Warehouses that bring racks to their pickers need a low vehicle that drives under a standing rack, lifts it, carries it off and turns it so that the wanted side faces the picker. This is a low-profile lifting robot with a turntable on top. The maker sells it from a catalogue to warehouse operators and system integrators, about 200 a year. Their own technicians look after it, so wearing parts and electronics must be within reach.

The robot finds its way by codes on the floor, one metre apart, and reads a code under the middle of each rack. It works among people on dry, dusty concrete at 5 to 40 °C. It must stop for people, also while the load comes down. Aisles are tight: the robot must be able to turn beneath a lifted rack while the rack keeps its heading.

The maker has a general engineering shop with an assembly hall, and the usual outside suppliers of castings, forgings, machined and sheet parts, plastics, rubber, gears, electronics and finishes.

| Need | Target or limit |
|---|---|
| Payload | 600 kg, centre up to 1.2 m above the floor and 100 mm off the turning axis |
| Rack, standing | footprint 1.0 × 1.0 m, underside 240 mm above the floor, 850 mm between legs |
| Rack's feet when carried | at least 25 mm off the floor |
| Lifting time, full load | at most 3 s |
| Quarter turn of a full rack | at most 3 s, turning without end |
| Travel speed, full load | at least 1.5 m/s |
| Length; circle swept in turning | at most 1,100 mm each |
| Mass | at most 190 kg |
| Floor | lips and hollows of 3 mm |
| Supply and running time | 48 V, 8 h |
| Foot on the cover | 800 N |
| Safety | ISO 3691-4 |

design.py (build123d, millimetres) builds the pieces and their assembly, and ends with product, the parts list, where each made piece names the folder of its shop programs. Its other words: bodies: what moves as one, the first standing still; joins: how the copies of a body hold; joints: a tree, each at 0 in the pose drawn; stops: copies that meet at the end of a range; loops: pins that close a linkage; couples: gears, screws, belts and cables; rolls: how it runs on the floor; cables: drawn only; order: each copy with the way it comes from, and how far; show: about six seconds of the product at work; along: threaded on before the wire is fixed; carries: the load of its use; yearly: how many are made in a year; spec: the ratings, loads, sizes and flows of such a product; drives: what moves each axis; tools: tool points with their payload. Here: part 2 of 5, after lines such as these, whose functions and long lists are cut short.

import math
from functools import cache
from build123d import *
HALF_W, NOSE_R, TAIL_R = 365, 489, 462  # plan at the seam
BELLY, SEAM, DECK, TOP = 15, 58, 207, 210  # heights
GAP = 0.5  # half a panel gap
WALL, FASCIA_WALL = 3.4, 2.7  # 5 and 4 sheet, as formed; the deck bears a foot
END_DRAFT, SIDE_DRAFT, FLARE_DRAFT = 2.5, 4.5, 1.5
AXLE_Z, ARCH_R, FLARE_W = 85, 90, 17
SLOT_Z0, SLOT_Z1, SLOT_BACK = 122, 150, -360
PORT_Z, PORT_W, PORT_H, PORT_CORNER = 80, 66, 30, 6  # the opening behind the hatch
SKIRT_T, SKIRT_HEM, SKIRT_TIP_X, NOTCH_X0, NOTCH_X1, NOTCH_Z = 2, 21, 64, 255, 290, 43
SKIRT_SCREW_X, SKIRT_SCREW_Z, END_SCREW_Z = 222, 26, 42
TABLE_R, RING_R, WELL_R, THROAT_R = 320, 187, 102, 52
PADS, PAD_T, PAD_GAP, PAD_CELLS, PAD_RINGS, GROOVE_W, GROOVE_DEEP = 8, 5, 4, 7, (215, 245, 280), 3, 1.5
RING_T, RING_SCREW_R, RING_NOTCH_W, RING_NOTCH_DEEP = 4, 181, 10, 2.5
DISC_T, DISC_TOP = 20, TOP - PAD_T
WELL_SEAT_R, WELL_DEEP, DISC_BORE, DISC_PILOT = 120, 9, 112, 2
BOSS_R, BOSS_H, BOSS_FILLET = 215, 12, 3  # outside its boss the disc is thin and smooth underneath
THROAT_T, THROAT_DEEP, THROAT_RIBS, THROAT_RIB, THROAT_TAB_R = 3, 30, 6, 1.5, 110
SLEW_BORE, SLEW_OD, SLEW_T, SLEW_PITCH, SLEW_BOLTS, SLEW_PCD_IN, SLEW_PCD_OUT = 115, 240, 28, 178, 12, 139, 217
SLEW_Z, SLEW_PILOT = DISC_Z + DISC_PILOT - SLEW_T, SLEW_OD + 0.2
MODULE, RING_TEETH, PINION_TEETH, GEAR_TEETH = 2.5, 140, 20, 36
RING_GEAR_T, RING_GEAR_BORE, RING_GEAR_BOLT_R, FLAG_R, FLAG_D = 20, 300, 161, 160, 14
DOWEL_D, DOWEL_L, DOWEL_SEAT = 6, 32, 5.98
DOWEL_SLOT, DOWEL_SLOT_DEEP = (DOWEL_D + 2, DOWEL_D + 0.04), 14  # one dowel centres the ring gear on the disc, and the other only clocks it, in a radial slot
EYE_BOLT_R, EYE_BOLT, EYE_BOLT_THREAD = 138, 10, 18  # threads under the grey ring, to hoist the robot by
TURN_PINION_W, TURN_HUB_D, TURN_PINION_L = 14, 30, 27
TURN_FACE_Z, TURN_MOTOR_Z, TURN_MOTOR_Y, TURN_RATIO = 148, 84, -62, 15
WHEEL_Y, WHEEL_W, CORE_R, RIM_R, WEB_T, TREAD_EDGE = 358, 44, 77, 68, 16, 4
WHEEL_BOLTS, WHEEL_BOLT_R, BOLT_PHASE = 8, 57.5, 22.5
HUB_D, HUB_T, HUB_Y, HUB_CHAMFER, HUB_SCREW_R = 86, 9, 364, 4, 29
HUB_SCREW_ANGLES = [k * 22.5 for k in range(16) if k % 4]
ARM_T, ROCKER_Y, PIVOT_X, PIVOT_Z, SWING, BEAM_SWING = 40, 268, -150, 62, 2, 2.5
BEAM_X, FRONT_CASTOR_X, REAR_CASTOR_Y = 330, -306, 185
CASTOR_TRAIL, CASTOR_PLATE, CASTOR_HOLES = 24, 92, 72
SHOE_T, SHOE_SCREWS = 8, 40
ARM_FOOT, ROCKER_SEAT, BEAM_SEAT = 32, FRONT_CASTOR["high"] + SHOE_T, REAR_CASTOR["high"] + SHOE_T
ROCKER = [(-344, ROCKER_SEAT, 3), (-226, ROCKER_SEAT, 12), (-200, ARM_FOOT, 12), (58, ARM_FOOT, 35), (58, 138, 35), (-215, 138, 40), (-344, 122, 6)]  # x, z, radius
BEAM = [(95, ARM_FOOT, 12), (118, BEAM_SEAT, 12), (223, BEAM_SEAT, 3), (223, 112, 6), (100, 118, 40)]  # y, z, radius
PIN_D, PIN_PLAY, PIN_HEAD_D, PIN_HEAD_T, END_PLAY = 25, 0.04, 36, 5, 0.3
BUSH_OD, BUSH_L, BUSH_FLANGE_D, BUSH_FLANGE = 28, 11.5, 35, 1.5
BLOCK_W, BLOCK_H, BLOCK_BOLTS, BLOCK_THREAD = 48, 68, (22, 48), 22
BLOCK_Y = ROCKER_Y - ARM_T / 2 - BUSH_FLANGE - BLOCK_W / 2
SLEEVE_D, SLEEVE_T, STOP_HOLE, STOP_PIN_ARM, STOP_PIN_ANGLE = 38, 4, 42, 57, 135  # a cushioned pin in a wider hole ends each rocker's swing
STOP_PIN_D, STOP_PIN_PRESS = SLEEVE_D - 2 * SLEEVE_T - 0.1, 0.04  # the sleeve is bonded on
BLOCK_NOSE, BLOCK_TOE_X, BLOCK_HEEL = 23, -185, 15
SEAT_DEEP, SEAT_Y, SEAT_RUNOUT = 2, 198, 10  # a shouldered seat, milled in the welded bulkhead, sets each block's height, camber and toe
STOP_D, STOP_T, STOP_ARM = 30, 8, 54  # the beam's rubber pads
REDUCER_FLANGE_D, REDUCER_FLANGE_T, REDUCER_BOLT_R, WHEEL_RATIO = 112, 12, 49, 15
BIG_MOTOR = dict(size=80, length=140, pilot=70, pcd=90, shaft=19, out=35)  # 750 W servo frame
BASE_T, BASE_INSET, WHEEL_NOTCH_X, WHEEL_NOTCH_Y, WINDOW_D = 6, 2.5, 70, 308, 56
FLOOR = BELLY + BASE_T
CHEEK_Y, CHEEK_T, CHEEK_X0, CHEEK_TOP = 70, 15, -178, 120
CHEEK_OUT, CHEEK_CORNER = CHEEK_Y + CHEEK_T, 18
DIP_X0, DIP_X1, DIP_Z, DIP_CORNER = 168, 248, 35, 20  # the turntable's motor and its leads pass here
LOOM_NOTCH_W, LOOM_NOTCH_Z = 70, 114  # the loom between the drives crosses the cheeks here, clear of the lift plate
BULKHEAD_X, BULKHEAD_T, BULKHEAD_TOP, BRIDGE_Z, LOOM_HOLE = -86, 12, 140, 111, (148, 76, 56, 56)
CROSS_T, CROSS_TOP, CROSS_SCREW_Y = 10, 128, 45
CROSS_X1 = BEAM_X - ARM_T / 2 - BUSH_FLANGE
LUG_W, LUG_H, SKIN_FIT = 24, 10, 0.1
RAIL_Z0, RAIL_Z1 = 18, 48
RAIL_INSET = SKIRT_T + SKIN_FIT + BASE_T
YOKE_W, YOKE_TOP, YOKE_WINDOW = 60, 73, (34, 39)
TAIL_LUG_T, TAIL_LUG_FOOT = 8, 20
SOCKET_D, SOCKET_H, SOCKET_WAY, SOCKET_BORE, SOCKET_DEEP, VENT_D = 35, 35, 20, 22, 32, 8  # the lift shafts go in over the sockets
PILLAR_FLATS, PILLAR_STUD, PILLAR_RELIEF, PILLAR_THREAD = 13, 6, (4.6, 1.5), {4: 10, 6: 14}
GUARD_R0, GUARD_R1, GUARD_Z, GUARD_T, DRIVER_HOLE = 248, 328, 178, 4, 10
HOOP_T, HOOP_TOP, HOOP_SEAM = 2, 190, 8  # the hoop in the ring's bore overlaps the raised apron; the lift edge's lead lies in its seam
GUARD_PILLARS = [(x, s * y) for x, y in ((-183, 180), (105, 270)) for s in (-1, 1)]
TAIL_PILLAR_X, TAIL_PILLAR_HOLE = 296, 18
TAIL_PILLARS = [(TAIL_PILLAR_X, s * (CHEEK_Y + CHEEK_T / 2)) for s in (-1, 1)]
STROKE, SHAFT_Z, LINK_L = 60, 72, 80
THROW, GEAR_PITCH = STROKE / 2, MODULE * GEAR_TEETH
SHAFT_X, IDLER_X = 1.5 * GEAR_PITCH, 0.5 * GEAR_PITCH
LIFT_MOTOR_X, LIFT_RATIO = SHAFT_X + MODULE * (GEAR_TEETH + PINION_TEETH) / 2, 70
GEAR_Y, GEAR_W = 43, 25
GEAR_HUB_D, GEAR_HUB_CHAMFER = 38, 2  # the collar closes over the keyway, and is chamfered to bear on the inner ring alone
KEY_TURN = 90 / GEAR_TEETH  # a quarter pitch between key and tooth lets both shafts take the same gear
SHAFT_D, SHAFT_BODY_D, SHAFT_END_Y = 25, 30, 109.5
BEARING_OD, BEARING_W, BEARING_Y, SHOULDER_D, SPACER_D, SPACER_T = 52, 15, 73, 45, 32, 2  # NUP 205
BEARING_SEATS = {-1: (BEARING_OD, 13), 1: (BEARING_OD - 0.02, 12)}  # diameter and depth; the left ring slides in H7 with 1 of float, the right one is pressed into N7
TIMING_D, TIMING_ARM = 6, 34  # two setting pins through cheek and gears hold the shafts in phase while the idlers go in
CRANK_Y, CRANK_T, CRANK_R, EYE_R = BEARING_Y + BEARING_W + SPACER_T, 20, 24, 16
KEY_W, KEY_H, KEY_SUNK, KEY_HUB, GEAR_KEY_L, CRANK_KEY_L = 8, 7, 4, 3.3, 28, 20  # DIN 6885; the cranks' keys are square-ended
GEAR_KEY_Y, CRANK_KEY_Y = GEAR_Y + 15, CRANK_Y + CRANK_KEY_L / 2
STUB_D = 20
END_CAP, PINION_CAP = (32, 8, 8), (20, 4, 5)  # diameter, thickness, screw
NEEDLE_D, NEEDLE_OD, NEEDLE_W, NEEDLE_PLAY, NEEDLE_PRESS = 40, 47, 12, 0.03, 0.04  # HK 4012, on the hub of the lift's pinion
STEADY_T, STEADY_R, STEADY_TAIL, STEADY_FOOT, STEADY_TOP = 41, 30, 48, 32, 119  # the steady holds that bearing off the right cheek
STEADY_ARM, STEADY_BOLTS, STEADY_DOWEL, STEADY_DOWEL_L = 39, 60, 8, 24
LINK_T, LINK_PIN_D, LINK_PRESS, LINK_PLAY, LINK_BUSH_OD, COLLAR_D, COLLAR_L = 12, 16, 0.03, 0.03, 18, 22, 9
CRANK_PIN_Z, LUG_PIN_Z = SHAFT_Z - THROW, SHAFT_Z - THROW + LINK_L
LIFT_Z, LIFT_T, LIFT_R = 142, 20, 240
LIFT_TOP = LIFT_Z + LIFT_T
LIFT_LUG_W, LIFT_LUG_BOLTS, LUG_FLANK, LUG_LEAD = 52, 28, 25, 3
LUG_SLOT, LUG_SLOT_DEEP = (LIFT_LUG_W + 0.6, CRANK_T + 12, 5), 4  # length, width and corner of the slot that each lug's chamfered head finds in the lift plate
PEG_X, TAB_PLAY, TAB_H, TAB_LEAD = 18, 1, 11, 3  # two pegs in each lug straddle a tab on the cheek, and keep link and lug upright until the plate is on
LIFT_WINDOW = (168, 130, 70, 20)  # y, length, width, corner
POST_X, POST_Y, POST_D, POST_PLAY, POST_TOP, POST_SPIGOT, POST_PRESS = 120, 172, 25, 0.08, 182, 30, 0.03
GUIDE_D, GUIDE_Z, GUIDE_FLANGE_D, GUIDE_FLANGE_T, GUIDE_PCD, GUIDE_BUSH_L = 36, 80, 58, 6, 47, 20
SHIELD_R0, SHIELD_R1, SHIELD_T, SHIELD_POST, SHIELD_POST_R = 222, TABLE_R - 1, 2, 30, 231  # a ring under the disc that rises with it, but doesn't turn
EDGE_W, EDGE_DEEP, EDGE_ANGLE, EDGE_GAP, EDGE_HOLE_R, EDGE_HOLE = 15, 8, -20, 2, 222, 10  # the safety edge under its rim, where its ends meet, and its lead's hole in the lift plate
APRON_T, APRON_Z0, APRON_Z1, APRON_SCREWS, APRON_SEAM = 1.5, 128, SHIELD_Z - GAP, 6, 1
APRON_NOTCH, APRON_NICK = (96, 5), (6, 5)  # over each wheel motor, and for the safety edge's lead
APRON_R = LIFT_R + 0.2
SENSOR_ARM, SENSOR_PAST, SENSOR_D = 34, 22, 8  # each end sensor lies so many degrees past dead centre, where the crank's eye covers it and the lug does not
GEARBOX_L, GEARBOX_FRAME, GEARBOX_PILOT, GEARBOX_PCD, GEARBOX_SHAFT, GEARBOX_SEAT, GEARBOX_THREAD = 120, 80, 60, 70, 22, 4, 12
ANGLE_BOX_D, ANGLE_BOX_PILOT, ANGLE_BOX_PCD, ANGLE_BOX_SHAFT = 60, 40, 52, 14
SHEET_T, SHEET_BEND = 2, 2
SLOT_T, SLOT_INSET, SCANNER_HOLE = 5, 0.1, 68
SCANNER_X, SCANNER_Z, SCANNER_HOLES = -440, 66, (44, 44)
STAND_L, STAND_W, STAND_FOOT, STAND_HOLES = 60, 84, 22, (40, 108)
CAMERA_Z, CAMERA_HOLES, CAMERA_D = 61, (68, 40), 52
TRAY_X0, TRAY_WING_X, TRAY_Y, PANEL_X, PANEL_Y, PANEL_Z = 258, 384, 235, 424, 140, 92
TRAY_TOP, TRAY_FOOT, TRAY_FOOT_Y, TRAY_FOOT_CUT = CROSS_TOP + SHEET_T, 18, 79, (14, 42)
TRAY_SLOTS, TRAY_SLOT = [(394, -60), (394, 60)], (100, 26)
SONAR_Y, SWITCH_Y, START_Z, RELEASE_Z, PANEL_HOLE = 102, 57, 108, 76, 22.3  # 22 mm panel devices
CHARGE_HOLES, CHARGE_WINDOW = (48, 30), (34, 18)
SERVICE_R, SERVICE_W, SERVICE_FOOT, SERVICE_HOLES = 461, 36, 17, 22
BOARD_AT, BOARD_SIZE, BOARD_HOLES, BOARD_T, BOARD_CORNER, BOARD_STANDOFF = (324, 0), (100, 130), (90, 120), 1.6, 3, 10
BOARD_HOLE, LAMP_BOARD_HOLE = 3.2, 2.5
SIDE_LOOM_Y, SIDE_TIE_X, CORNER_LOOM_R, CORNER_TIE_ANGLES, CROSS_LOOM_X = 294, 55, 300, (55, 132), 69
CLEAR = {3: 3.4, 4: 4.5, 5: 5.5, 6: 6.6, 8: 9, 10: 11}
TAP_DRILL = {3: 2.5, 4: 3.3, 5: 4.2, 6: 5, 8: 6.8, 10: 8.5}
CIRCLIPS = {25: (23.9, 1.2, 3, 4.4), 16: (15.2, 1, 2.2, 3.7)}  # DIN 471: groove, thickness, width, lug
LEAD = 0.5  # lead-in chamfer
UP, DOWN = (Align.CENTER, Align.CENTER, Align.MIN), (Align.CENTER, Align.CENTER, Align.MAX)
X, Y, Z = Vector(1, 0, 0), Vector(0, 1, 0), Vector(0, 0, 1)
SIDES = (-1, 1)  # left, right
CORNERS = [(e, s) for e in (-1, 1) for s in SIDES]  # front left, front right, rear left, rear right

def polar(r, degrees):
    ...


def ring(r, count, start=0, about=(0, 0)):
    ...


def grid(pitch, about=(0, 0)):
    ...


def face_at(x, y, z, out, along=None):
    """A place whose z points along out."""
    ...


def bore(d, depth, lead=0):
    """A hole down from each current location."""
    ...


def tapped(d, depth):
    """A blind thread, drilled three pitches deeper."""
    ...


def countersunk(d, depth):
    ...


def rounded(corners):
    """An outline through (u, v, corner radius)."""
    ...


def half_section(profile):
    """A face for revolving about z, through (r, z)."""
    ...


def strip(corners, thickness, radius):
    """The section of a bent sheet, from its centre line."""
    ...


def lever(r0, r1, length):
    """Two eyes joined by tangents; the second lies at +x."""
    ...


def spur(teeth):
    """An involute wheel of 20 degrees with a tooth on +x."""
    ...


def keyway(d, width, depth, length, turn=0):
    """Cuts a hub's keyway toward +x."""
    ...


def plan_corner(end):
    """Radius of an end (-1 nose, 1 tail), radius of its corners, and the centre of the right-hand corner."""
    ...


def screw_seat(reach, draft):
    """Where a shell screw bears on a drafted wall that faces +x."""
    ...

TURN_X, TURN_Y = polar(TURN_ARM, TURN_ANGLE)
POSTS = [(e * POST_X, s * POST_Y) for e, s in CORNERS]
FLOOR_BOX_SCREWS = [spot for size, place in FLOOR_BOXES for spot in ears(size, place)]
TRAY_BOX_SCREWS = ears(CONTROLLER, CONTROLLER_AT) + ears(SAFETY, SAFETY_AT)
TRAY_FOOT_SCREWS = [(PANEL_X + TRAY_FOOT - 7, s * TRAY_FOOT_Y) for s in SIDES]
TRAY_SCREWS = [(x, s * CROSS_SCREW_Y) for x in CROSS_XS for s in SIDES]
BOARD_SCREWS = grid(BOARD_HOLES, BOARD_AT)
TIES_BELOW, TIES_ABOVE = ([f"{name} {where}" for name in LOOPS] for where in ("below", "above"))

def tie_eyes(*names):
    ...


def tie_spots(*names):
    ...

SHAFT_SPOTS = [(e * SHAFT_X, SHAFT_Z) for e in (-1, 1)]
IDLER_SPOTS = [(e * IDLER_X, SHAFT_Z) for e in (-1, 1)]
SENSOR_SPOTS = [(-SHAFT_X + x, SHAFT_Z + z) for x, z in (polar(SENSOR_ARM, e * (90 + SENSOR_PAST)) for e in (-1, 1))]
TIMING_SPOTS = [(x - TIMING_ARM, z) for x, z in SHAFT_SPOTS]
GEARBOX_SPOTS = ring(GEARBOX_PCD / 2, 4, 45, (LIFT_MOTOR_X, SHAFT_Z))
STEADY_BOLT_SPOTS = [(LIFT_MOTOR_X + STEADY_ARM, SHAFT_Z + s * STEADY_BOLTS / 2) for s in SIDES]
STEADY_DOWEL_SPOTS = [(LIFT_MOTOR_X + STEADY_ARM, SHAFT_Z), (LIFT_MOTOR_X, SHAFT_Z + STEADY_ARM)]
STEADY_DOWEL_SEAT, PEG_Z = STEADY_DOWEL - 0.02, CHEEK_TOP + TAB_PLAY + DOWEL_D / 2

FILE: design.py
def lug_tab(x):
    """As x and z. It stands clear of a bolted lug's pegs."""
    half = PEG_X - DOWEL_D / 2 - TAB_PLAY
    flank = [(half, CHEEK_TOP), (half, PEG_Z + 1), (half - TAB_LEAD, CHEEK_TOP + TAB_H)]
    return rounded([(x + u, z, 0) for u, z in flank] + [(x - u, z, 0) for u, z in flank[::-1]])


def cheek_blank(side):
    """As x and z."""
    dip = [(DIP_X1, CHEEK_TOP, 4), (DIP_X1, DIP_Z, DIP_CORNER), (DIP_X0, DIP_Z, DIP_CORNER), (DIP_X0, CHEEK_TOP, 4)] if side < 0 else []
    with BuildSketch() as blank:
        add(rounded([(CHEEK_X0, FLOOR, 0), (CROSS_X1, FLOOR, 0), (CROSS_X1, CHEEK_TOP, 0), *dip, (CHEEK_X0, CHEEK_TOP, CHEEK_CORNER)]))
        add([lug_tab(x) for x, z in SHAFT_SPOTS])
        with Locations((BULKHEAD_X + BULKHEAD_T / 2, BRIDGE_Z)):  # the notch locates the bulkhead
            Rectangle(BULKHEAD_T + 0.4, CHEEK_TOP, align=(Align.CENTER, Align.MIN), mode=Mode.SUBTRACT)
        with Locations((CROSS_LOOM_X, LOOM_NOTCH_Z)):
            RectangleRounded(LOOM_NOTCH_W, CHEEK_TOP, 5, align=(Align.CENTER, Align.MIN), mode=Mode.SUBTRACT)
        if side < 0:
            with Locations((18, SHAFT_Z + 2)):
                RectangleRounded(136, 54, 20, mode=Mode.SUBTRACT)
        else:
            with Locations((0, SHAFT_Z), (2 * IDLER_X - 8, SHAFT_Z)):
                SlotOverall(54, 24, rotation=90, mode=Mode.SUBTRACT)
    return blank.sketch


def cheek_ties(side):
    """The screws in a cheek's upper edge, as x and z."""
    return [(eye.position.X, eye.position.Z) for eye in tie_eyes("cheeks", "dip") if side * eye.position.Y > 0]


def cheek(side):
    """Its inner face lies on y = 0."""
    outer = lambda spots: Locations(*[face_at(x, side * CHEEK_T, z, Y * side) for x, z in spots])
    with BuildPart() as plate:
        extrude(Plane.XZ * cheek_blank(side), amount=CHEEK_T, dir=Y * side)
        with outer(SHAFT_SPOTS):
            bore(*BEARING_SEATS[side], LEAD)
            bore(SHOULDER_D, CHEEK_T)
        with Locations(*[(x, side * CHEEK_T / 2, z) for x, z in cheek_ties(side)]):
            tapped(4, 7)
        with Locations((TAIL_PILLAR_X, side * CHEEK_T / 2, CHEEK_TOP)):
            tapped(6, PILLAR_STUD + 2)
        if side < 0:
            with outer(SENSOR_SPOTS):
                bore(SENSOR_D, CHEEK_T)
        else:
            with outer(IDLER_SPOTS):
                bore(STUB_D, CHEEK_T)
            with outer(TIMING_SPOTS):
                bore(TIMING_D, CHEEK_T)
            with outer([(LIFT_MOTOR_X, SHAFT_Z)]):
                bore(GEARBOX_PILOT, GEARBOX_SEAT, LEAD)
                bore(SHOULDER_D, CHEEK_T)
            with Locations(*[face_at(x, 0, z, -Y) for x, z in GEARBOX_SPOTS]):
                countersunk(6, CHEEK_T)
            with outer(STEADY_BOLT_SPOTS):
                bore(8, CHEEK_T)
            with outer(STEADY_DOWEL_SPOTS):
                bore(STEADY_DOWEL_SEAT, CHEEK_T)
    return plate.part


def make_left_cheek():
    return cheek(-1)


def make_right_cheek():
    return cheek(1)


BLOCK_SCREWS = [spot for s in SIDES for spot in grid(BLOCK_BOLTS, (s * BLOCK_Y, PIVOT_Z))]
BULKHEAD_Y = BLOCK_Y + BLOCK_W / 2 - 0.5


def bulkhead_blank():
    """As y and z. It bridges the cheeks and backs the rockers' pivot blocks."""
    gap, low = CHEEK_OUT + 0.2, PIVOT_Z + BLOCK_H / 2 + 8
    half = [(gap, BRIDGE_Z, 0), (gap, FLOOR, 0), (BULKHEAD_Y, FLOOR, 0), (BULKHEAD_Y, low, 6), (CHEEK_OUT + 60, BULKHEAD_TOP, 30)]
    with BuildSketch() as blank:
        add(rounded(half + [(-y, z, r) for y, z, r in half[::-1]]))
        with Locations(*[(s * LOOM_HOLE[0], LOOM_HOLE[1]) for s in SIDES]):
            RectangleRounded(*LOOM_HOLE[2:], 20, mode=Mode.SUBTRACT)
        with Locations(*BLOCK_SCREWS):
            Circle(CLEAR[10] / 2, mode=Mode.SUBTRACT)
    return blank.sketch


def make_bulkhead():
    with BuildPart() as plate:
        extrude(Plane.YZ * bulkhead_blank(), amount=BULKHEAD_T, dir=X)
        with BuildSketch():  # each block's seat is open to the foot and to the end, and runs out short of the post's socket
            with Locations(*[(SEAT_DEEP - SEAT_RUNOUT, s * BULKHEAD_Y) for s in SIDES]):
                SlotCenterToCenter(2 * (BULKHEAD_Y - SEAT_Y), 2 * SEAT_RUNOUT, rotation=90)
        extrude(amount=PIVOT_Z + BLOCK_H / 2, mode=Mode.SUBTRACT)
    return plate.part


def cross_blank():
    """As y and z."""
    with BuildSketch() as blank:
        add(rounded([(-CHEEK_Y, FLOOR, 0), (CHEEK_Y, FLOOR, 0), (CHEEK_Y, CROSS_TOP, 4), (-CHEEK_Y, CROSS_TOP, 4)]))
        with Locations((0, PIVOT_Z + 42)):
            SlotOverall(56, 24, mode=Mode.SUBTRACT)
    return blank.sketch


def make_cross_plate():
    with BuildPart() as plate:
        extrude(Plane.YZ * cross_blank(), amount=CROSS_T / 2, both=True)
        with Locations(face_at(CROSS_T / 2, 0, PIVOT_Z, X)):
            bore(STUB_D, CROSS_T, LEAD)
        with Locations(*[(0, s * CROSS_SCREW_Y, CROSS_TOP) for s in SIDES]):
            tapped(4, 10)
    return plate.part


def make_post_socket():
    with BuildPart() as socket:
        Cylinder(SOCKET_D / 2, SOCKET_H, align=UP)
        with Locations((0, 0, SOCKET_H)):
            bore(SOCKET_WAY, SOCKET_H)
            bore(SOCKET_BORE, SOCKET_DEEP, LEAD)
    return socket.part


PIVOT_SPOT, BLOCK_X1 = (PIVOT_X, PIVOT_Z), BULKHEAD_X + SEAT_DEEP
STOP_SPOT = tuple(a + b for a, b in zip(PIVOT_SPOT, polar(STOP_PIN_ARM, STOP_PIN_ANGLE)))


def block_outline():
    """As x and z."""
    nose, top = STOP_SPOT[0] - BLOCK_NOSE, STOP_SPOT[1] + BLOCK_NOSE
    low, high = (PIVOT_Z + e * BLOCK_H / 2 for e in (-1, 1))
    return rounded([(BLOCK_TOE_X, low, 20), (BLOCK_X1, low, LEAD), (BLOCK_X1, high, LEAD), (BLOCK_X1 - BLOCK_HEEL, high, 20), (STOP_SPOT[0] + 15, top, 40), (nose, top, BLOCK_NOSE), (nose, STOP_SPOT[1] - 15, 40)])


def make_pivot_block():
    with BuildPart() as block:
        extrude(Plane.XZ * block_outline(), amount=BLOCK_W / 2, both=True)
        with Locations(*[face_at(x, s * BLOCK_W / 2, z, Y * s) for x, z in (PIVOT_SPOT, STOP_SPOT) for s in SIDES]):
            bore(PIN_D, BLOCK_W, LEAD)
        with Locations(*[face_at(BLOCK_X1, y, z, X) for y, z in grid(BLOCK_BOLTS, (0, PIVOT_Z))]):
            tapped(10, BLOCK_THREAD)
    return block.part


def lug_blank():
    return rounded([(-LUG_W / 2, 0, 0), (LUG_W / 2, 0, 0), (LUG_W / 2, LUG_H, 3), (-LUG_W / 2, LUG_H, 3)])


def make_side_lug():
    with BuildPart() as lug:
        extrude(lug_blank(), amount=BASE_T)
        with Locations((0, SKIRT_SCREW_Z - FLOOR, BASE_T)):
            bore(4, BASE_T)
    return lug.part


def rail_arc(end):
    """Inner radius and half angle of a bumper rail."""
    radius, _, cx, cy = plan_corner(end)
    return radius - RAIL_INSET, math.floor(math.degrees(math.atan2(cy, abs(cx))))


def rail(end):
    """It backs the skirt behind the bumper, and lies about +x."""
    r, half = rail_arc(end)
    with BuildPart() as bar:
        revolve(Rot(0, 0, -half) * half_section([(r, RAIL_Z0), (r + BASE_T, RAIL_Z0), (r + BASE_T, RAIL_Z1), (r, RAIL_Z1)]), Axis.Z, 2 * half)
        with Locations(face_at(r + BASE_T, 0, END_SCREW_Z, X)):
            bore(4, 2 * BASE_T)
    return bar.part


def make_front_rail():
    return rail(-1)


def make_rear_rail():
    return rail(1)


def behind_shell(reach, draft, z, depth=0):
    """How far out a face stands that lies so deep behind the shell's drafted wall."""
    return reach - (z - SEAM) * math.tan(math.radians(draft)) - (WALL + SKIN_FIT + depth) / math.cos(math.radians(draft))


YOKE_MIDDLE = HALF_W - SKIRT_T - SKIN_FIT - BASE_T / 2
YOKE_KNEE = SEAM + (behind_shell(HALF_W, SIDE_DRAFT, SEAM, BASE_T / 2) - YOKE_MIDDLE) / math.tan(math.radians(SIDE_DRAFT))


def make_shell_yoke():
    """It straddles a bumper clip; its legs stand behind the skirt, and its head leans with the shell."""
    with BuildPart() as yoke:
        line = [(YOKE_MIDDLE, FLOOR), (YOKE_MIDDLE, YOKE_KNEE), (behind_shell(HALF_W, SIDE_DRAFT, YOKE_TOP, BASE_T / 2), YOKE_TOP)]
        extrude(Plane.XZ * strip(line, BASE_T, BASE_T), amount=YOKE_W / 2, both=True)
        with Locations((YOKE_MIDDLE, 0, FLOOR)):
            Box(3 * BASE_T, *YOKE_WINDOW, align=UP, mode=Mode.SUBTRACT)
        with Locations(screw_seat(HALF_W, SIDE_DRAFT)):
            bore(4, WALL + 2 * BASE_T)
    return yoke.part


def tail_lug_blank():
    """As radius and z. It reaches over the rear rail to the shell."""
    toe, step = TAIL_R - RAIL_INSET - GAP, RAIL_Z1 + 1
    face = [(behind_shell(TAIL_R, END_DRAFT, z), z, 0) for z in (step, YOKE_TOP)]
    return rounded([(toe - TAIL_LUG_FOOT, FLOOR, 0), (toe, FLOOR, 0), (toe, step, 0), *face, (toe - TAIL_LUG_FOOT + 6, YOKE_TOP, 4)])


def make_tail_lug():
    with BuildPart() as lug:
        extrude(Plane.XZ * tail_lug_blank(), amount=TAIL_LUG_T / 2, both=True)
        with Locations(screw_seat(TAIL_R, END_DRAFT) * Pos(0, 0, -WALL - SKIN_FIT)):
            tapped(4, 9)
    return lug.part


def pillar(length, head):
    """A hexagon with an M6 stud under its foot, and the thread head in its top."""
    (neck, relief), tip = PILLAR_RELIEF, -PILLAR_STUD
    with BuildPart() as rod:
        with BuildSketch():
            RegularPolygon(PILLAR_FLATS / 2, 6, major_radius=False)
        extrude(amount=length)
        revolve(half_section([(0, tip), (3 - LEAD, tip), (3, tip + LEAD), (3, -relief), (neck / 2, -relief), (neck / 2, 0), (0, 0)]), Axis.Z)
        with Locations((0, 0, length)):
            tapped(head, PILLAR_THREAD[head])
    return rod.part


def make_guard_pillar():
    return pillar(GUARD_Z - FLOOR, 4)


def make_nose_pillar():
    return pillar(SLOT_Z0 - SLOT_T - FLOOR, 6)


def make_tail_pillar():
    return pillar(GUARD_Z - CHEEK_TOP, 4)


GUARD_SCREWS = GUARD_PILLARS + TAIL_PILLARS


def guard_blank():
    with BuildSketch() as blank:
        Circle(GUARD_R1)
        Circle(GUARD_R0 + SKIN_FIT, mode=Mode.SUBTRACT)
        with Locations(*[spot for spot in FLOOR_BOX_SCREWS + BOARD_SCREWS if GUARD_R0 + 0.8 * DRIVER_HOLE < math.hypot(*spot) < GUARD_R1 - DRIVER_HOLE]):
            Circle(DRIVER_HOLE / 2, mode=Mode.SUBTRACT)
    return blank.sketch


def make_guard_ring():
    """It closes the body under the raised turntable, bears the shell's lip and carries the side looms."""
    top = lambda spots: Locations(*[(x, y, GUARD_T) for x, y in spots])
    with BuildPart() as guard:
        extrude(guard_blank(), amount=GUARD_T)
        with top(GUARD_SCREWS):
            countersunk(4, GUARD_T)
        with top(tie_spots("guard")):
            bore(4, GUARD_T)
    return guard.part


def make_guard_hoop():
    """Its open seam lies on +x."""
    with BuildPart() as hoop:
        Cylinder(GUARD_R0, HOOP_TOP - GUARD_Z, align=UP)
        Cylinder(GUARD_R0 - HOOP_T, HOOP_TOP - GUARD_Z, align=UP, mode=Mode.SUBTRACT)
        with Locations((GUARD_R0, 0, 0)):
            Box(10, HOOP_SEAM, HOOP_TOP - GUARD_Z, align=UP, mode=Mode.SUBTRACT)
    return hoop.part


# ======================= Suspension and wheels =======================
MOTOR_SPOTS = ring(BIG_MOTOR["pcd"] / 2, 4, 45, (0, AXLE_Z))
REDUCER_SPOTS = ring(REDUCER_BOLT_R, 8, BOLT_PHASE, (0, AXLE_Z))
SHOE_THREAD, REDUCER_SINK = 12, 6.5


def rocker_outline():
    return rounded(ROCKER)


def make_rocker():  # serves on either side
    with BuildPart() as rocker:
        extrude(Plane.XZ * rocker_outline(), amount=ARM_T / 2, both=True)
        for s in SIDES:
            side = lambda spots: Locations(*[face_at(x, s * ARM_T / 2, z, Y * s) for x, z in spots])
            with side([(0, AXLE_Z)]):
                bore(BIG_MOTOR["pilot"], ARM_T, LEAD)
            with side([PIVOT_SPOT]):
                bore(BUSH_OD, ARM_T, 2 * LEAD)
            with side([STOP_SPOT]):
                bore(STOP_HOLE, ARM_T, LEAD)
            with side(MOTOR_SPOTS):
                tapped(5, 14)
            with side(REDUCER_SPOTS):  # sunk, so that the apron passes their heads
                bore(CLEAR[6], ARM_T)
                bore(11, REDUCER_SINK)
        with Locations(*[face_at(FRONT_CASTOR_X + s * SHOE_SCREWS / 2, 0, ROCKER_SEAT, -Z) for s in SIDES]):
            tapped(6, SHOE_THREAD + 2)
    return rocker.part


def beam_outline():
    return rounded(BEAM + [(-y, z, r) for y, z, r in BEAM[::-1]])


def make_rear_beam():
    with BuildPart() as beam:
        extrude(Plane.YZ * beam_outline(), amount=ARM_T / 2, both=True)
        with Locations(*[face_at(s * ARM_T / 2, 0, PIVOT_Z, X * s) for s in SIDES]):
            bore(BUSH_OD, ARM_T, 2 * LEAD)
        with Locations(*[face_at(0, s * REAR_CASTOR_Y + e * SHOE_SCREWS / 2, BEAM_SEAT, -Z) for e, s in CORNERS]):
            tapped(6, SHOE_THREAD + 2)
    return beam.part


PIN_GRIP = END_PLAY + 2 * BUSH_FLANGE + ARM_T + BLOCK_W  # from the head to the circlip
STOP_PIN_GRIP, STOP_PIN_HEAD, PIN_TIP = BLOCK_W + END_PLAY, BUSH_FLANGE + ARM_T, 4.7
PIN_L = PIN_GRIP + PIN_TIP


def pin(head, head_length, grip, shank):
    """Its head lies toward -z, and a circlip sits so far from it."""
    r, groove, width = shank / 2, CIRCLIPS[PIN_D][0] / 2, CIRCLIPS[PIN_D][1] + 0.1
    with BuildPart() as piece:
        revolve(half_section([(0, -head_length), (head / 2 - 1, -head_length), (head / 2, 1 - head_length), (head / 2, 0), (r, 0), (r, grip), (groove, grip), (groove, grip + width), (r, grip + width), (r, grip + PIN_TIP - 1), (r - 1, grip + PIN_TIP), (0, grip + PIN_TIP)]), Axis.Z)
    return piece.part


def make_pivot_pin():
    return pin(PIN_HEAD_D, PIN_HEAD_T, PIN_GRIP, PIN_D - PIN_PLAY)


def make_stop_pin():
    return pin(STOP_PIN_D, STOP_PIN_HEAD, STOP_PIN_GRIP, PIN_D + STOP_PIN_PRESS)


def make_stop_sleeve():
    return make_ring(SLEEVE_D - 2 * SLEEVE_T, SLEEVE_D, ARM_T)


STUB_PLAY = 0.02
BEAM_JOURNAL = END_PLAY + 2 * BUSH_FLANGE + ARM_T
BEAM_PIN_L = BEAM_JOURNAL + BLOCK_W - 2  # it ends short of the front cross plate's face, however the pair is welded


def stub(journal, length):
    """An axle that a screw draws against its shoulder; its head lies toward -z."""
    r, spigot = (PIN_D - PIN_PLAY) / 2, (STUB_D - STUB_PLAY) / 2
    with BuildPart() as piece:
        revolve(half_section([(0, -PIN_HEAD_T), (PIN_HEAD_D / 2 - 1, -PIN_HEAD_T), (PIN_HEAD_D / 2, 1 - PIN_HEAD_T), (PIN_HEAD_D / 2, 0), (r, 0), (r, journal - LEAD), (r - LEAD, journal), (spigot, journal), (spigot, length - 1), (spigot - 1, length), (0, length)]), Axis.Z)
        with Locations((0, 0, length)):
            tapped(END_CAP[2], END_THREAD)
    return piece.part


def make_beam_pin():  # its shoulder seats on the rear cross plate, so that the journal alone gives the beam's end play
    return stub(BEAM_JOURNAL, BEAM_PIN_L)


CASTOR_BOLTS = grid((CASTOR_HOLES, CASTOR_HOLES))


def shoe_blank():
    with BuildSketch() as blank:
        RectangleRounded(CASTOR_PLATE, CASTOR_PLATE, 10)
    return blank.sketch


def make_castor_shoe():
    with BuildPart() as shoe:
        extrude(shoe_blank(), amount=SHOE_T)
        with Locations(*[face_at(s * SHOE_SCREWS / 2, 0, 0, -Z) for s in SIDES]):
            countersunk(6, SHOE_T)
        with Locations(*[(x, y, SHOE_T) for x, y in CASTOR_BOLTS]):
            bore(8, SHOE_T)
    return shoe.part


def make_stop_pad():
    with BuildPart() as pad:
        Cylinder(STOP_D / 2, STOP_T, align=UP)
    return pad.part


CORE_SINK = 6.5


def make_wheel_core():
    """Its outer face lies on z = 0."""
    with BuildPart() as core:
        revolve(half_section([(HUB_D / 2, 0), (CORE_R, 0), (CORE_R, -WHEEL_W), (RIM_R, -WHEEL_W), (RIM_R, -WEB_T), (HUB_D / 2 + 1, -WEB_T), (HUB_D / 2, 1 - WEB_T)]), Axis.Z)
        with Locations(*ring(WHEEL_BOLT_R, WHEEL_BOLTS, BOLT_PHASE)):
            bore(CLEAR[6], WEB_T)
            bore(11, CORE_SINK)
    return core.part


def make_tread():
    with BuildPart() as tread:
        revolve(Plane.XZ * rounded([(CORE_R, -WHEEL_W, 0), (AXLE_Z, -WHEEL_W, TREAD_EDGE), (AXLE_Z, 0, TREAD_EDGE), (CORE_R, 0, 0)]), Axis.Z)
    return tread.part


HUB_SCREWS = [polar(HUB_SCREW_R, a) for a in HUB_SCREW_ANGLES]
HUB_SINK, HUB_PLAY = 3, 0.2


def make_hub_cap():
    """Its outer face lies on z = 0."""
    r = (HUB_D - HUB_PLAY) / 2
    with BuildPart() as cap:
        revolve(half_section([(0, 0), (r - HUB_CHAMFER, 0), (r, -HUB_CHAMFER), (r, LEAD - HUB_T), (r - LEAD, -HUB_T), (0, -HUB_T)]), Axis.Z)
        with Locations(*HUB_SCREWS):
            bore(CLEAR[3], HUB_T)
            bore(6.5, HUB_SINK)
        with Locations(*ring(HUB_SCREW_R, 4)):
            bore(4, HUB_T)  # M4, to jack the cap off
    return cap.part


# ======================= Lift =======================
END_THREAD = 16
KEYWAYS = [(GEAR_KEY_Y, GEAR_KEY_L), *((s * CRANK_KEY_Y, CRANK_KEY_L + KEY_W) for s in SIDES)]  # middle and length; those of the cranks are open to the ends


def make_lift_shaft():
    """Along z, with the gear toward +z and the keyways toward +x."""
    r, body = SHAFT_D / 2, SHAFT_BODY_D / 2
    with BuildPart() as shaft:
        revolve(half_section([(0, -SHAFT_END_Y), (r - LEAD, -SHAFT_END_Y), (r, LEAD - SHAFT_END_Y), (r, -BEARING_Y), (body, -BEARING_Y), (body, GEAR_Y), (r, GEAR_Y), (r, SHAFT_END_Y - LEAD), (r - LEAD, SHAFT_END_Y), (0, SHAFT_END_Y)]), Axis.Z)
        with Locations(*[face_at(0, 0, s * SHAFT_END_Y, Z * s) for s in SIDES]):
            tapped(END_CAP[2], END_THREAD)
        with BuildSketch(Plane((r - KEY_SUNK, 0, 0), Z, X)):
            for middle, length in KEYWAYS:
                with Locations((middle, 0)):
                    SlotOverall(length, KEY_W)
        extrude(amount=KEY_H, mode=Mode.SUBTRACT)
    return shaft.part


TIMING_HOLE = polar(TIMING_ARM, KEY_TURN - 90)


def make_shaft_gear():
    length = BEARING_Y - GEAR_Y
    with BuildPart() as gear:
        extrude(spur(GEAR_TEETH), amount=GEAR_W)
        Cylinder(GEAR_HUB_D / 2, length, align=UP)
        chamfer(gear.edges().sort_by(Axis.Z)[-1], GEAR_HUB_CHAMFER)
        with Locations(face_at(0, 0, 0, -Z)):
            bore(SHAFT_D, length, LEAD)
        keyway(SHAFT_D, KEY_W, KEY_HUB, length, KEY_TURN)
        with Locations((*TIMING_HOLE, GEAR_W)):
            bore(TIMING_D, GEAR_W)
    return gear.part


def make_idler_gear():
    with BuildPart() as gear:
        extrude(spur(GEAR_TEETH), amount=GEAR_W)
        with Locations((0, 0, GEAR_W), face_at(0, 0, 0, -Z)):
            bore(BUSH_OD, GEAR_W, 2 * LEAD)
    return gear.part


STUB_JOURNAL = CHEEK_Y - GEAR_Y + BUSH_FLANGE + END_PLAY
STUB_L = STUB_JOURNAL + CHEEK_T - 0.5


def make_idler_stub():
    return stub(STUB_JOURNAL, STUB_L)


SMALL_KEYS = {GEARBOX_SHAFT: (6, 2.8, 25), ANGLE_BOX_SHAFT: (5, 2.3, 25)}  # DIN 6885: width, depth in the hub, length
LIFT_PINION_W = GEAR_W + 2

def pinion(shaft, width, hub=None):
    """hub: its diameter, and the length over all."""
    length = hub[1] if hub else width
    with BuildPart() as gear:
        extrude(spur(PINION_TEETH), amount=width)
        if hub:
            Cylinder(hub[0] / 2, length, align=UP)
        with Locations(face_at(0, 0, 0, -Z), (0, 0, length)):
            bore(shaft, length, LEAD)
        keyway(shaft, *SMALL_KEYS[shaft][:2], length)
    return gear.part


LIFT_PINION_L, CAP_WELL = LIFT_PINION_W + 1 + NEEDLE_W, END_CAP[0] + 1


def make_lift_pinion():
    """Its hollow hub is the needle bearing's race, and takes the end cap."""
    r, well = (NEEDLE_D - NEEDLE_PLAY) / 2, CAP_WELL / 2
    with BuildPart() as gear:
        add(pinion(GEARBOX_SHAFT, LIFT_PINION_W))
        revolve(half_section([(well, LIFT_PINION_W), (r, LIFT_PINION_W), (r, LIFT_PINION_L - LEAD), (r - LEAD, LIFT_PINION_L), (well, LIFT_PINION_L)]), Axis.Z)
    return gear.part


def steady_outline():
    """As x and z."""
    x0, x1 = LIFT_MOTOR_X - STEADY_R, LIFT_MOTOR_X + STEADY_TAIL
    return rounded([(x0, STEADY_FOOT, 35), (x1, STEADY_FOOT, 4), (x1, STEADY_TOP, 4), (x0, STEADY_TOP, 12)])


def steady_pocket():
    """As x and z. The pinion's room is open toward its gear and to the floor."""
    with BuildSketch() as pocket:
        with Locations((LIFT_MOTOR_X + STEADY_R, SHAFT_Z + STEADY_R)):
            RectangleRounded(4 * STEADY_R, 4 * STEADY_R, STEADY_R, align=Align.MAX)
    return pocket.sketch


def make_steady():
    """It bears the free end of the lift's pinion, which takes two thirds of the tooth force off the gearbox. Its foot lies toward +y."""
    foot = lambda spots: Locations(*[face_at(x, STEADY_T / 2, z, Y) for x, z in spots])
    with BuildPart() as steady:
        extrude(Plane.XZ * steady_outline(), amount=STEADY_T / 2, both=True)
        extrude(Plane.XZ.offset(-STEADY_T / 2) * steady_pocket(), amount=STEADY_T - NEEDLE_W, dir=-Y, mode=Mode.SUBTRACT)
        with Locations(face_at(LIFT_MOTOR_X, -STEADY_T / 2, SHAFT_Z, -Y)):
            bore(NEEDLE_OD - NEEDLE_PRESS, NEEDLE_W, LEAD)
        with foot(STEADY_BOLT_SPOTS):
            bore(CLEAR[8], STEADY_T)
        with foot(STEADY_DOWEL_SPOTS):
            bore(STEADY_DOWEL, STEADY_T, LEAD)
    return steady.part


def cap(d, thickness, screw):
    """It clamps a hub on the end of its shaft."""
    with BuildPart() as disc:
        Cylinder(d / 2, thickness, align=UP)
        with Locations((0, 0, thickness)):
            countersunk(screw, thickness)
    return disc.part


def make_end_cap():
    return cap(*END_CAP)


def make_pinion_cap():
    return cap(*PINION_CAP)


def spacer_blank():
    with BuildSketch() as blank:
        Circle(SPACER_D / 2)
        Circle(SHAFT_D / 2 + 0.15, mode=Mode.SUBTRACT)
    return blank.sketch


def make_bearing_spacer():
    with BuildPart() as spacer:
        extrude(spacer_blank(), amount=SPACER_T)
    return spacer.part


def crank_blank():
    return Rot(0, 0, 180) * lever(CRANK_R, EYE_R, THROW)


def make_crank():
    with BuildPart() as crank:
        extrude(crank_blank(), amount=CRANK_T, dir=Z)
        with Locations(face_at(0, 0, 0, -Z)):
            bore(SHAFT_D, CRANK_T, LEAD)
        with Locations((-THROW, 0, CRANK_T)):
            bore(LINK_PIN_D, CRANK_T, LEAD)
        keyway(SHAFT_D, KEY_W, KEY_HUB, CRANK_T)
    return crank.part


def link_blank():
    return lever(EYE_R, EYE_R, LINK_L)


def make_link():
    with BuildPart() as link:
        extrude(link_blank(), amount=LINK_T, dir=Z)
        with Locations(face_at(0, 0, 0, -Z), face_at(LINK_L, 0, 0, -Z)):
            bore(LINK_BUSH_OD, LINK_T, LEAD)
    return link.part


LINK_GRIP = COLLAR_L + 1 + LINK_T + END_PLAY  # from the crank's face to the circlip
LINK_PIN_IN, LINK_PIN_OUT = CRANK_T - 1, LINK_GRIP + 3.2


def make_link_pin():
    """The end toward -z is pressed into a crank or a lug."""
    seat, r, groove, width = (LINK_PIN_D + LINK_PRESS) / 2, (LINK_PIN_D - LINK_PLAY) / 2, CIRCLIPS[LINK_PIN_D][0] / 2, CIRCLIPS[LINK_PIN_D][1] + 0.1
    with BuildPart() as pin:
        revolve(half_section([(0, -LINK_PIN_IN), (seat - LEAD, -LINK_PIN_IN), (seat, 1.5 - LINK_PIN_IN), (seat, 0), (COLLAR_D / 2, 0), (COLLAR_D / 2, COLLAR_L), (r, COLLAR_L), (r, LINK_GRIP), (groove, LINK_GRIP), (groove, LINK_GRIP + width), (r, LINK_GRIP + width), (r, LINK_PIN_OUT - LEAD), (r - LEAD, LINK_PIN_OUT), (0, LINK_PIN_OUT)]), Axis.Z)
    return pin.part


LUG_TOP, LUG_THREAD = LIFT_Z + LUG_SLOT_DEEP - LUG_PIN_Z, 13
LUG_PEGS = [(PEG_Z - LUG_PIN_Z, s * PEG_X) for s in SIDES]


def lift_lug_blank():
    """The pin lies on the origin, the lift plate toward +x."""
    half, point = LIFT_LUG_W / 2, -EYE_R / math.cos(math.radians(LUG_FLANK))
    flank = [(point + half * math.tan(math.radians(LUG_FLANK)), half), (LUG_TOP - LUG_LEAD, half), (LUG_TOP, half - LUG_LEAD)]
    return rounded([*((x, -y, 0) for x, y in flank), *((x, y, 0) for x, y in flank[::-1]), (point, 0, EYE_R)])


def make_lift_lug():
    with BuildPart() as lug:
        extrude(lift_lug_blank(), amount=CRANK_T, dir=Z)
        with Locations((0, 0, CRANK_T)):
            bore(LINK_PIN_D, CRANK_T, LEAD)
        with Locations(*[(x, y, CRANK_T) for x, y in LUG_PEGS]):
            bore(DOWEL_SEAT, CRANK_T)
        with Locations(*[face_at(LUG_TOP, s * LIFT_LUG_BOLTS / 2, CRANK_T / 2, X) for s in SIDES]):
            tapped(8, LUG_THREAD)
    return lug.part


POST_L = POST_TOP - FLOOR - SOCKET_H


def make_guide_post():
    """Its shoulder lies on z = 0; the spigot is pressed into a socket."""
    r, spigot = (POST_D - POST_PLAY) / 2, (SOCKET_BORE + POST_PRESS) / 2
    with BuildPart() as post:
        revolve(half_section([(0, -POST_SPIGOT), (spigot - 1, -POST_SPIGOT), (spigot, 1 - POST_SPIGOT), (spigot, 0), (r, 0), (r, POST_L - 1), (r - 1, POST_L), (0, POST_L)]), Axis.Z)
    return post.part


GUIDE_L = LIFT_TOP - GUIDE_Z
GUIDE_PLAY, GUIDE_HOLE = 1, 6  # each housing finds its own post before its screws are tightened


def make_guide_housing():
    """The underside of its flange lies on z = 0."""
    r = (GUIDE_D - GUIDE_PLAY) / 2
    with BuildPart() as housing:
        revolve(half_section([(0, -GUIDE_L), (r - 1, -GUIDE_L), (r, 1 - GUIDE_L), (r, 0), (GUIDE_FLANGE_D / 2, 0), (GUIDE_FLANGE_D / 2, GUIDE_FLANGE_T), (0, GUIDE_FLANGE_T)]), Axis.Z)
        with Locations(face_at(0, 0, -GUIDE_L, -Z)):
            bore(BUSH_OD, GUIDE_BUSH_L, LEAD)
            bore(POST_D + 1, GUIDE_L + GUIDE_FLANGE_T)
        with Locations(*[(x, y, GUIDE_FLANGE_T) for x, y in ring(GUIDE_PCD / 2, 4)]):
            bore(GUIDE_HOLE, GUIDE_FLANGE_T)
    return housing.part


GUIDE_SCREWS = [spot for post in POSTS for spot in ring(GUIDE_PCD / 2, 4, 0, post)]
LUG_SPOTS = [(e * SHAFT_X, s * (CRANK_Y + CRANK_T / 2)) for e, s in CORNERS]
LUG_SCREWS = [spot for lug in LUG_SPOTS for spot in ring(LIFT_LUG_BOLTS / 2, 2, 0, lug)]
SLEW_IN_SCREWS, SLEW_OUT_SCREWS = ring(SLEW_PCD_IN / 2, SLEW_BOLTS), ring(SLEW_PCD_OUT / 2, SLEW_BOLTS)
ANGLE_BOX_SCREWS = ring(ANGLE_BOX_PCD / 2, 4, 45, (TURN_X, TURN_Y))
SHIELD_POSTS, EDGE_HOLE_SPOT = ring(SHIELD_POST_R, 6, 30), polar(EDGE_HOLE_R, EDGE_ANGLE)
UNDER_SCREWS = grid(CAMERA_HOLES[::-1]) + tie_spots(*TIES_ABOVE)
APRON_ANGLES = [360 * (k + 0.5) / APRON_SCREWS + 15 for k in range(APRON_SCREWS)]
DRIVER_SPOTS = [spot for spot in FLOOR_BOX_SCREWS if math.hypot(*spot) < LIFT_R]  # a driver reaches the wheel drives' inner screws
SLEW_SPIGOT, SEAT_R, CLEAR_R, LUG_SINK, RACE_SINK, HOME_X = SLEW_BORE - 0.04, SLEW_PITCH / 2 - 6, SLEW_OD / 2 + 3, 7, 8, -FLAG_R


def lift_blank(stock=0):
    with BuildSketch() as blank:
        Circle(LIFT_R + stock)
        Circle(CAMERA_D / 2 + 1, mode=Mode.SUBTRACT)
        with Locations(*[(0, s * LIFT_WINDOW[0]) for s in SIDES]):
            RectangleRounded(*LIFT_WINDOW[1:], mode=Mode.SUBTRACT)
    return blank.sketch


def lug_slots():
    with BuildSketch() as slots:
        with Locations(*LUG_SPOTS):
            RectangleRounded(*LUG_SLOT)
    return slots.sketch


def make_lift_plate():
    """Its underside lies on z = 0."""
    top = lambda spots: Locations(*[(x, y, LIFT_T) for x, y in spots])
    spigot, seat = SLEW_SPIGOT / 2, SLEW_Z - LIFT_Z
    with BuildPart() as plate:
        extrude(lift_blank(), amount=LIFT_T)
        revolve(half_section([(spigot - LEAD, LIFT_T), (spigot, LIFT_T - LEAD), (spigot, seat), (SEAT_R, seat), (SEAT_R, seat - 1), (CLEAR_R, seat - 1), (CLEAR_R, LIFT_T)]), Axis.Z, mode=Mode.SUBTRACT)
        with Locations(*[face_at(x, y, 0, -Z) for x, y in SLEW_IN_SCREWS]):
            bore(CLEAR[8], LIFT_T)
            bore(14, RACE_SINK)
        extrude(lug_slots(), amount=LUG_SLOT_DEEP, dir=Z, mode=Mode.SUBTRACT)
        with top(LUG_SCREWS):
            bore(CLEAR[8], LIFT_T)
            bore(14, LUG_SINK)
        with top(POSTS):
            bore(GUIDE_D, LIFT_T, LEAD)
        with top(GUIDE_SCREWS):
            tapped(5, 12)
        with top(SHIELD_POSTS):
            tapped(3, 8)
        with top([EDGE_HOLE_SPOT]):
            bore(EDGE_HOLE, LIFT_T, LEAD)
        with top([(TURN_X, TURN_Y)]):
            bore(ANGLE_BOX_PILOT, LIFT_T)
        with top(DRIVER_SPOTS):
            bore(CLEAR[8], LIFT_T)
        with top(ANGLE_BOX_SCREWS):
            bore(CLEAR[5], LIFT_T)
        with top([(HOME_X, 0)]):
            bore(SENSOR_D, LIFT_T)
        with Locations(face_at(TURN_X, TURN_Y, 0, -Z)):
            bore(ANGLE_BOX_D + 2, TURN_FACE_Z - LIFT_Z)
        with Locations(*[face_at(x, y, 0, -Z) for x, y in UNDER_SCREWS]):
            tapped(4, 10)
        with Locations(*[Rot(0, 0, a) * face_at(LIFT_R, 0, LIFT_T / 2, X) for a in APRON_ANGLES]):
            tapped(4, 10)
    return plate.part


def make_apron():
    """A rolled band that guards the ring gear under the raised turntable; its open seam lies on +x."""
    with BuildPart() as apron:
        Cylinder(APRON_R + APRON_T, APRON_Z1 - APRON_Z0, align=UP)
        Cylinder(APRON_R, APRON_Z1 - APRON_Z0, align=UP, mode=Mode.SUBTRACT)
        with Locations((APRON_R, 0, 0)):
            Box(10, APRON_SEAM, APRON_Z1 - APRON_Z0, align=UP, mode=Mode.SUBTRACT)
        Box(APRON_NOTCH[0], 3 * APRON_R, APRON_NOTCH[1], align=UP, mode=Mode.SUBTRACT)
        with Locations(Rot(0, 0, EDGE_ANGLE) * Pos(APRON_R, 0, APRON_Z1 - APRON_Z0)):
            Box(10, *APRON_NICK, align=DOWN, mode=Mode.SUBTRACT)
        with Locations(*[Rot(0, 0, a) * face_at(APRON_R + APRON_T, 0, LIFT_Z + LIFT_T / 2 - APRON_Z0, X) for a in APRON_ANGLES]):
            bore(CLEAR[4], 2 * APRON_T)
    return apron.part


def shield_blank():
    with BuildSketch() as blank:
        Circle(SHIELD_R1)
        Circle(SHIELD_R0, mode=Mode.SUBTRACT)
        with Locations(*SHIELD_POSTS):
            Circle(CLEAR[3] / 2, mode=Mode.SUBTRACT)
    return blank.sketch


def make_shield_ring():
    """It roofs the apron, keeps fingers off the turning disc and carries the lift's safety edge."""
    with BuildPart() as shield:
        extrude(shield_blank(), amount=SHIELD_T)
    return shield.part


def make_lift_edge():
    """A bought safety edge, which hangs under z = 0; its potted ends meet on +x."""
    r, gap, round_off = SHIELD_R1 - EDGE_W, math.degrees(EDGE_GAP / SHIELD_R1), 0.45 * EDGE_W
    with BuildPart() as edge:
        section = Plane.XZ * rounded([(r, 0, 0), (r, -EDGE_DEEP, round_off), (SHIELD_R1, -EDGE_DEEP, round_off), (SHIELD_R1, 0, 0)])
        revolve(Rot(0, 0, gap / 2) * section, Axis.Z, 360 - gap)
    return edge.part


# ======================= Turntable =======================
GEAR_SCREWS = ring(RING_GEAR_BOLT_R, PADS, 180 / PADS)
GEAR_DOWELS = ring(RING_GEAR_BOLT_R, 2, 90)
FLAG_SPOT = polar(FLAG_R, 180)
RING_SCREWS, EYE_BOLTS = ring(RING_SCREW_R, PADS), ring(EYE_BOLT_R, 4)
THROAT_SCREWS = ring(THROAT_TAB_R, 4, 180 / SLEW_BOLTS)
GEAR_SINK, RELIEF_R = 7, SLEW_PITCH / 2 + 6


def make_turn_pinion():
    return pinion(ANGLE_BOX_SHAFT, TURN_PINION_W, (TURN_HUB_D, TURN_PINION_L))


def make_ring_gear():
    top = lambda spots: Locations(*[(x, y, RING_GEAR_T) for x, y in spots])
    with BuildPart() as gear:
        extrude(spur(RING_TEETH), amount=RING_GEAR_T)
        with top([(0, 0)]):
            bore(RING_GEAR_BORE, RING_GEAR_T)
        with top(GEAR_SCREWS):
            tapped(6, 14)
        with top(GEAR_DOWELS):
            bore(DOWEL_SEAT, RING_GEAR_T)
        with top([FLAG_SPOT]):
            bore(FLAG_D, RING_GEAR_T)  # the home sensor finds this hole
    return gear.part


def sector(r0, r1, gap):
    """One of the turntable's sectors, about +x, with parallel gaps to its neighbours."""
    edge = lambda r, s: polar(r, s * (180 / PADS - math.degrees(math.asin(gap / 2 / r))))
    with BuildSketch() as outline:
        with BuildLine():
            for r in (r0, r1):
                ThreePointArc(edge(r, -1), (r, 0), edge(r, 1))
            for s in SIDES:
                Line(edge(r0, s), edge(r1, s))
        make_face()
    return outline.sketch


def dowel_slot():
    with BuildSketch() as slot:
        with Locations(GEAR_DOWELS[1]):
            SlotOverall(*DOWEL_SLOT, rotation=90)
    return slot.sketch


def make_top_disc():
    """Its underside lies on z = 0."""
    top = lambda spots: Locations(*[(x, y, DISC_T) for x, y in spots])
    with BuildPart() as disc:
        Cylinder(TABLE_R, DISC_T, align=UP)
        with top([(0, 0)]):
            bore(DISC_BORE, DISC_T)
            bore(2 * WELL_SEAT_R, WELL_DEEP)
        with Locations(face_at(0, 0, 0, -Z)):
            bore(SLEW_PILOT, DISC_PILOT, LEAD)
            bore(2 * RELIEF_R, DISC_PILOT + 1)
        revolve(Plane.XZ * rounded([(BOSS_R, 0, 0), (TABLE_R, 0, 0), (TABLE_R, BOSS_H, 0), (BOSS_R, BOSS_H, BOSS_FILLET)]), Axis.Z, mode=Mode.SUBTRACT)
        with top(SLEW_OUT_SCREWS):
            bore(CLEAR[8], DISC_T)
        with top(THROAT_SCREWS):
            bore(4, DISC_T)
        with top(RING_SCREWS):
            tapped(4, 11)
        with top(EYE_BOLTS):
            bore(EYE_BOLT, EYE_BOLT_THREAD)
            bore(TAP_DRILL[EYE_BOLT], DISC_T)
        with top(GEAR_SCREWS):
            bore(CLEAR[6], DISC_T)
            bore(11, GEAR_SINK)
        with top(GEAR_DOWELS[:1]):
            bore(DOWEL_D, DISC_T)
        extrude(dowel_slot(), amount=DOWEL_SLOT_DEEP, dir=Z, mode=Mode.SUBTRACT)
    return disc.part


def make_pad():
    with BuildPart() as pad:
        extrude(sector(RING_R + GAP, TABLE_R, PAD_GAP), amount=PAD_T, dir=Z)
        with BuildSketch(Plane.XY.offset(PAD_T)):
            for r in PAD_RINGS[::-1]:
                Circle(r + GROOVE_W / 2)
                Circle(r - GROOVE_W / 2, mode=Mode.SUBTRACT)
            with Locations(*[Rot(0, 0, 360 / PADS * (k / PAD_CELLS - 0.5)) * Pos((RING_R + TABLE_R) / 2, 0) for k in range(1, PAD_CELLS)]):
                Rectangle(TABLE_R - RING_R + 10, GROOVE_W)
        extrude(amount=-GROOVE_DEEP, mode=Mode.SUBTRACT)
    return pad.part


def ring_blank():
    with BuildSketch() as blank:
        Circle(RING_R)
        Circle(WELL_R, mode=Mode.SUBTRACT)
        with Locations(*RING_SCREWS):
            Circle(CLEAR[4] / 2, mode=Mode.SUBTRACT)
    return blank.sketch


def make_grey_ring():
    with BuildPart() as cover:
        extrude(ring_blank(), amount=RING_T)
        with BuildSketch(Plane.XY.offset(RING_T)):
            with PolarLocations(RING_SCREW_R + RING_NOTCH_W, PADS):
                SlotCenterToCenter(2 * RING_NOTCH_W, RING_NOTCH_W)
        extrude(amount=-RING_NOTCH_DEEP, mode=Mode.SUBTRACT)
    return cover.part


def make_throat():
    """The black well with the camera's ribbed throat; it stands on z = 0 in the top disc."""
    rim, high, step = WELL_R - GAP, WELL_DEEP + RING_T - 0.2, (THROAT_DEEP + THROAT_T) / THROAT_RIBS
    ribs = [(THROAT_R - k * THROAT_RIB - inward, THROAT_T - (k + down) * step) for k in range(THROAT_RIBS) for inward, down in ((0, 0), (0.2, 1))]
    foot = ribs[-1][0] + THROAT_T
    with BuildPart() as throat:
        revolve(half_section([*ribs, (foot, -THROAT_DEEP), (THROAT_R + THROAT_T - 0.5, 0), (rim, 0), (rim - 0.3, high), (rim - 2.3, high), (rim - 2.6, THROAT_T)]), Axis.Z)
        with BuildSketch():  # tabs under the grey ring
            with PolarLocations(THROAT_TAB_R - 2, len(THROAT_SCREWS), 180 / SLEW_BOLTS):
                RectangleRounded(18, 14, 2)
            with Locations(*THROAT_SCREWS):
                Circle(CLEAR[4] / 2, mode=Mode.SUBTRACT)
        extrude(amount=THROAT_T)
    return throat.part


# ======================= Sheet metal and boards =======================
def make_scanner_stand():
    t, half, high = SHEET_T, STAND_W / 2 - SHEET_T / 2, SCANNER_Z - FLOOR - SHEET_T / 2
    toe = STAND_W / 2 + STAND_FOOT
    with BuildPart() as stand:
        extrude(Plane.YZ * strip([(-toe, t / 2), (-half, t / 2), (-half, high), (half, high), (half, t / 2), (toe, t / 2)], t, SHEET_BEND), amount=STAND_L / 2, both=True)
        with Locations(*[(x, y, SCANNER_Z - FLOOR) for x, y in grid(SCANNER_HOLES) + grid(STAND_HOLES)]):
            bore(CLEAR[4], SCANNER_Z - FLOOR)
    return stand.part


def make_service_bracket():
    """The socket's face lies on x = 0."""
    t, top = SHEET_T, PORT_Z - FLOOR + SERVICE_W / 2
    with BuildPart() as bracket:
        extrude(Plane.XZ * strip([(SERVICE_FOOT, t / 2), (-t / 2, t / 2), (-t / 2, top)], t, SHEET_BEND), amount=SERVICE_W / 2, both=True)
        with Locations(face_at(0, 0, PORT_Z - FLOOR, X)):
            bore(PANEL_HOLE, t)
        with Locations(*[(SERVICE_FOOT - 7, s * SERVICE_HOLES / 2, t) for s in SIDES]):
            bore(CLEAR[4], t)
    return bracket.part


PANEL_DEVICES = [*((s * SONAR_Y, START_Z) for s in SIDES), (SONAR_Y, RELEASE_Z), (-SWITCH_Y, PANEL_Z), (SWITCH_Y, START_Z), (SWITCH_Y, RELEASE_Z)]
CLINCH_HOLE, STANDOFF_HOLE = 5.4, 4.2


def tray_deck():
    """The tray's level part, up to its first bend."""
    end = PANEL_X - SHEET_T - SHEET_BEND
    half = [(TRAY_X0, TRAY_Y, 8), (TRAY_WING_X, TRAY_Y, 8), (TRAY_WING_X + 22, PANEL_Y, 0), (end, PANEL_Y, 0)]
    with BuildSketch() as deck:
        add(rounded([(x, -y, r) for x, y, r in half] + half[::-1]))
        for d, spots in ((CLEAR[4], TRAY_SCREWS), (CLINCH_HOLE, TRAY_BOX_SCREWS + tie_spots("tray")), (STANDOFF_HOLE, BOARD_SCREWS), (TAIL_PILLAR_HOLE, TAIL_PILLARS)):
            with Locations(*spots):
                Circle(d / 2, mode=Mode.SUBTRACT)
        with Locations(*TRAY_SLOTS):
            SlotOverall(*TRAY_SLOT, rotation=90, mode=Mode.SUBTRACT)
    return deck.sketch


def panel_holes():
    """As y and z."""
    with BuildSketch() as holes:
        with Locations(*PANEL_DEVICES):
            Circle(PANEL_HOLE / 2)
        with Locations(*grid(CHARGE_HOLES, (0, PANEL_Z))):
            Circle(CLEAR[4] / 2)
        with Locations((0, PANEL_Z)):
            RectangleRounded(*CHARGE_WINDOW, 4)
    return holes.sketch


def make_tail_tray():
    t = SHEET_T
    with BuildPart() as tray:
        extrude(Pos(0, 0, CROSS_TOP) * tray_deck(), amount=t, dir=Z)
        line = [(PANEL_X - 10, CROSS_TOP + t / 2), (PANEL_X - t / 2, CROSS_TOP + t / 2), (PANEL_X - t / 2, FLOOR + t / 2), (PANEL_X + TRAY_FOOT, FLOOR + t / 2)]
        extrude(Plane.XZ * strip(line, t, SHEET_BEND), amount=PANEL_Y, both=True)
        extrude(Plane.YZ.offset(PANEL_X) * panel_holes(), amount=t, dir=-X, mode=Mode.SUBTRACT)
        for s in SIDES:  # the foot's corners clear the rear rail
            toe, (dx, dy) = PANEL_X + TRAY_FOOT, TRAY_FOOT_CUT
            extrude(Pos(0, 0, FLOOR) * rounded([(toe, s * PANEL_Y, 0), (toe - dx, s * PANEL_Y, 0), (toe, s * (PANEL_Y - dy), 0)]), amount=t, dir=Z, mode=Mode.SUBTRACT)
        with Locations(*[(x, y, FLOOR + t) for x, y in TRAY_FOOT_SCREWS]):
            bore(CLEAR[4], t)
    return tray.part


def bare_board(size, holes, d):
    with BuildPart() as board:
        with BuildSketch():
            RectangleRounded(*size, BOARD_CORNER)
            with Locations(*holes):
                Circle(d / 2, mode=Mode.SUBTRACT)
        extrude(amount=BOARD_T)
    return board.part


def make_interface_board():
    return bare_board(BOARD_SIZE, grid(BOARD_HOLES), BOARD_HOLE)
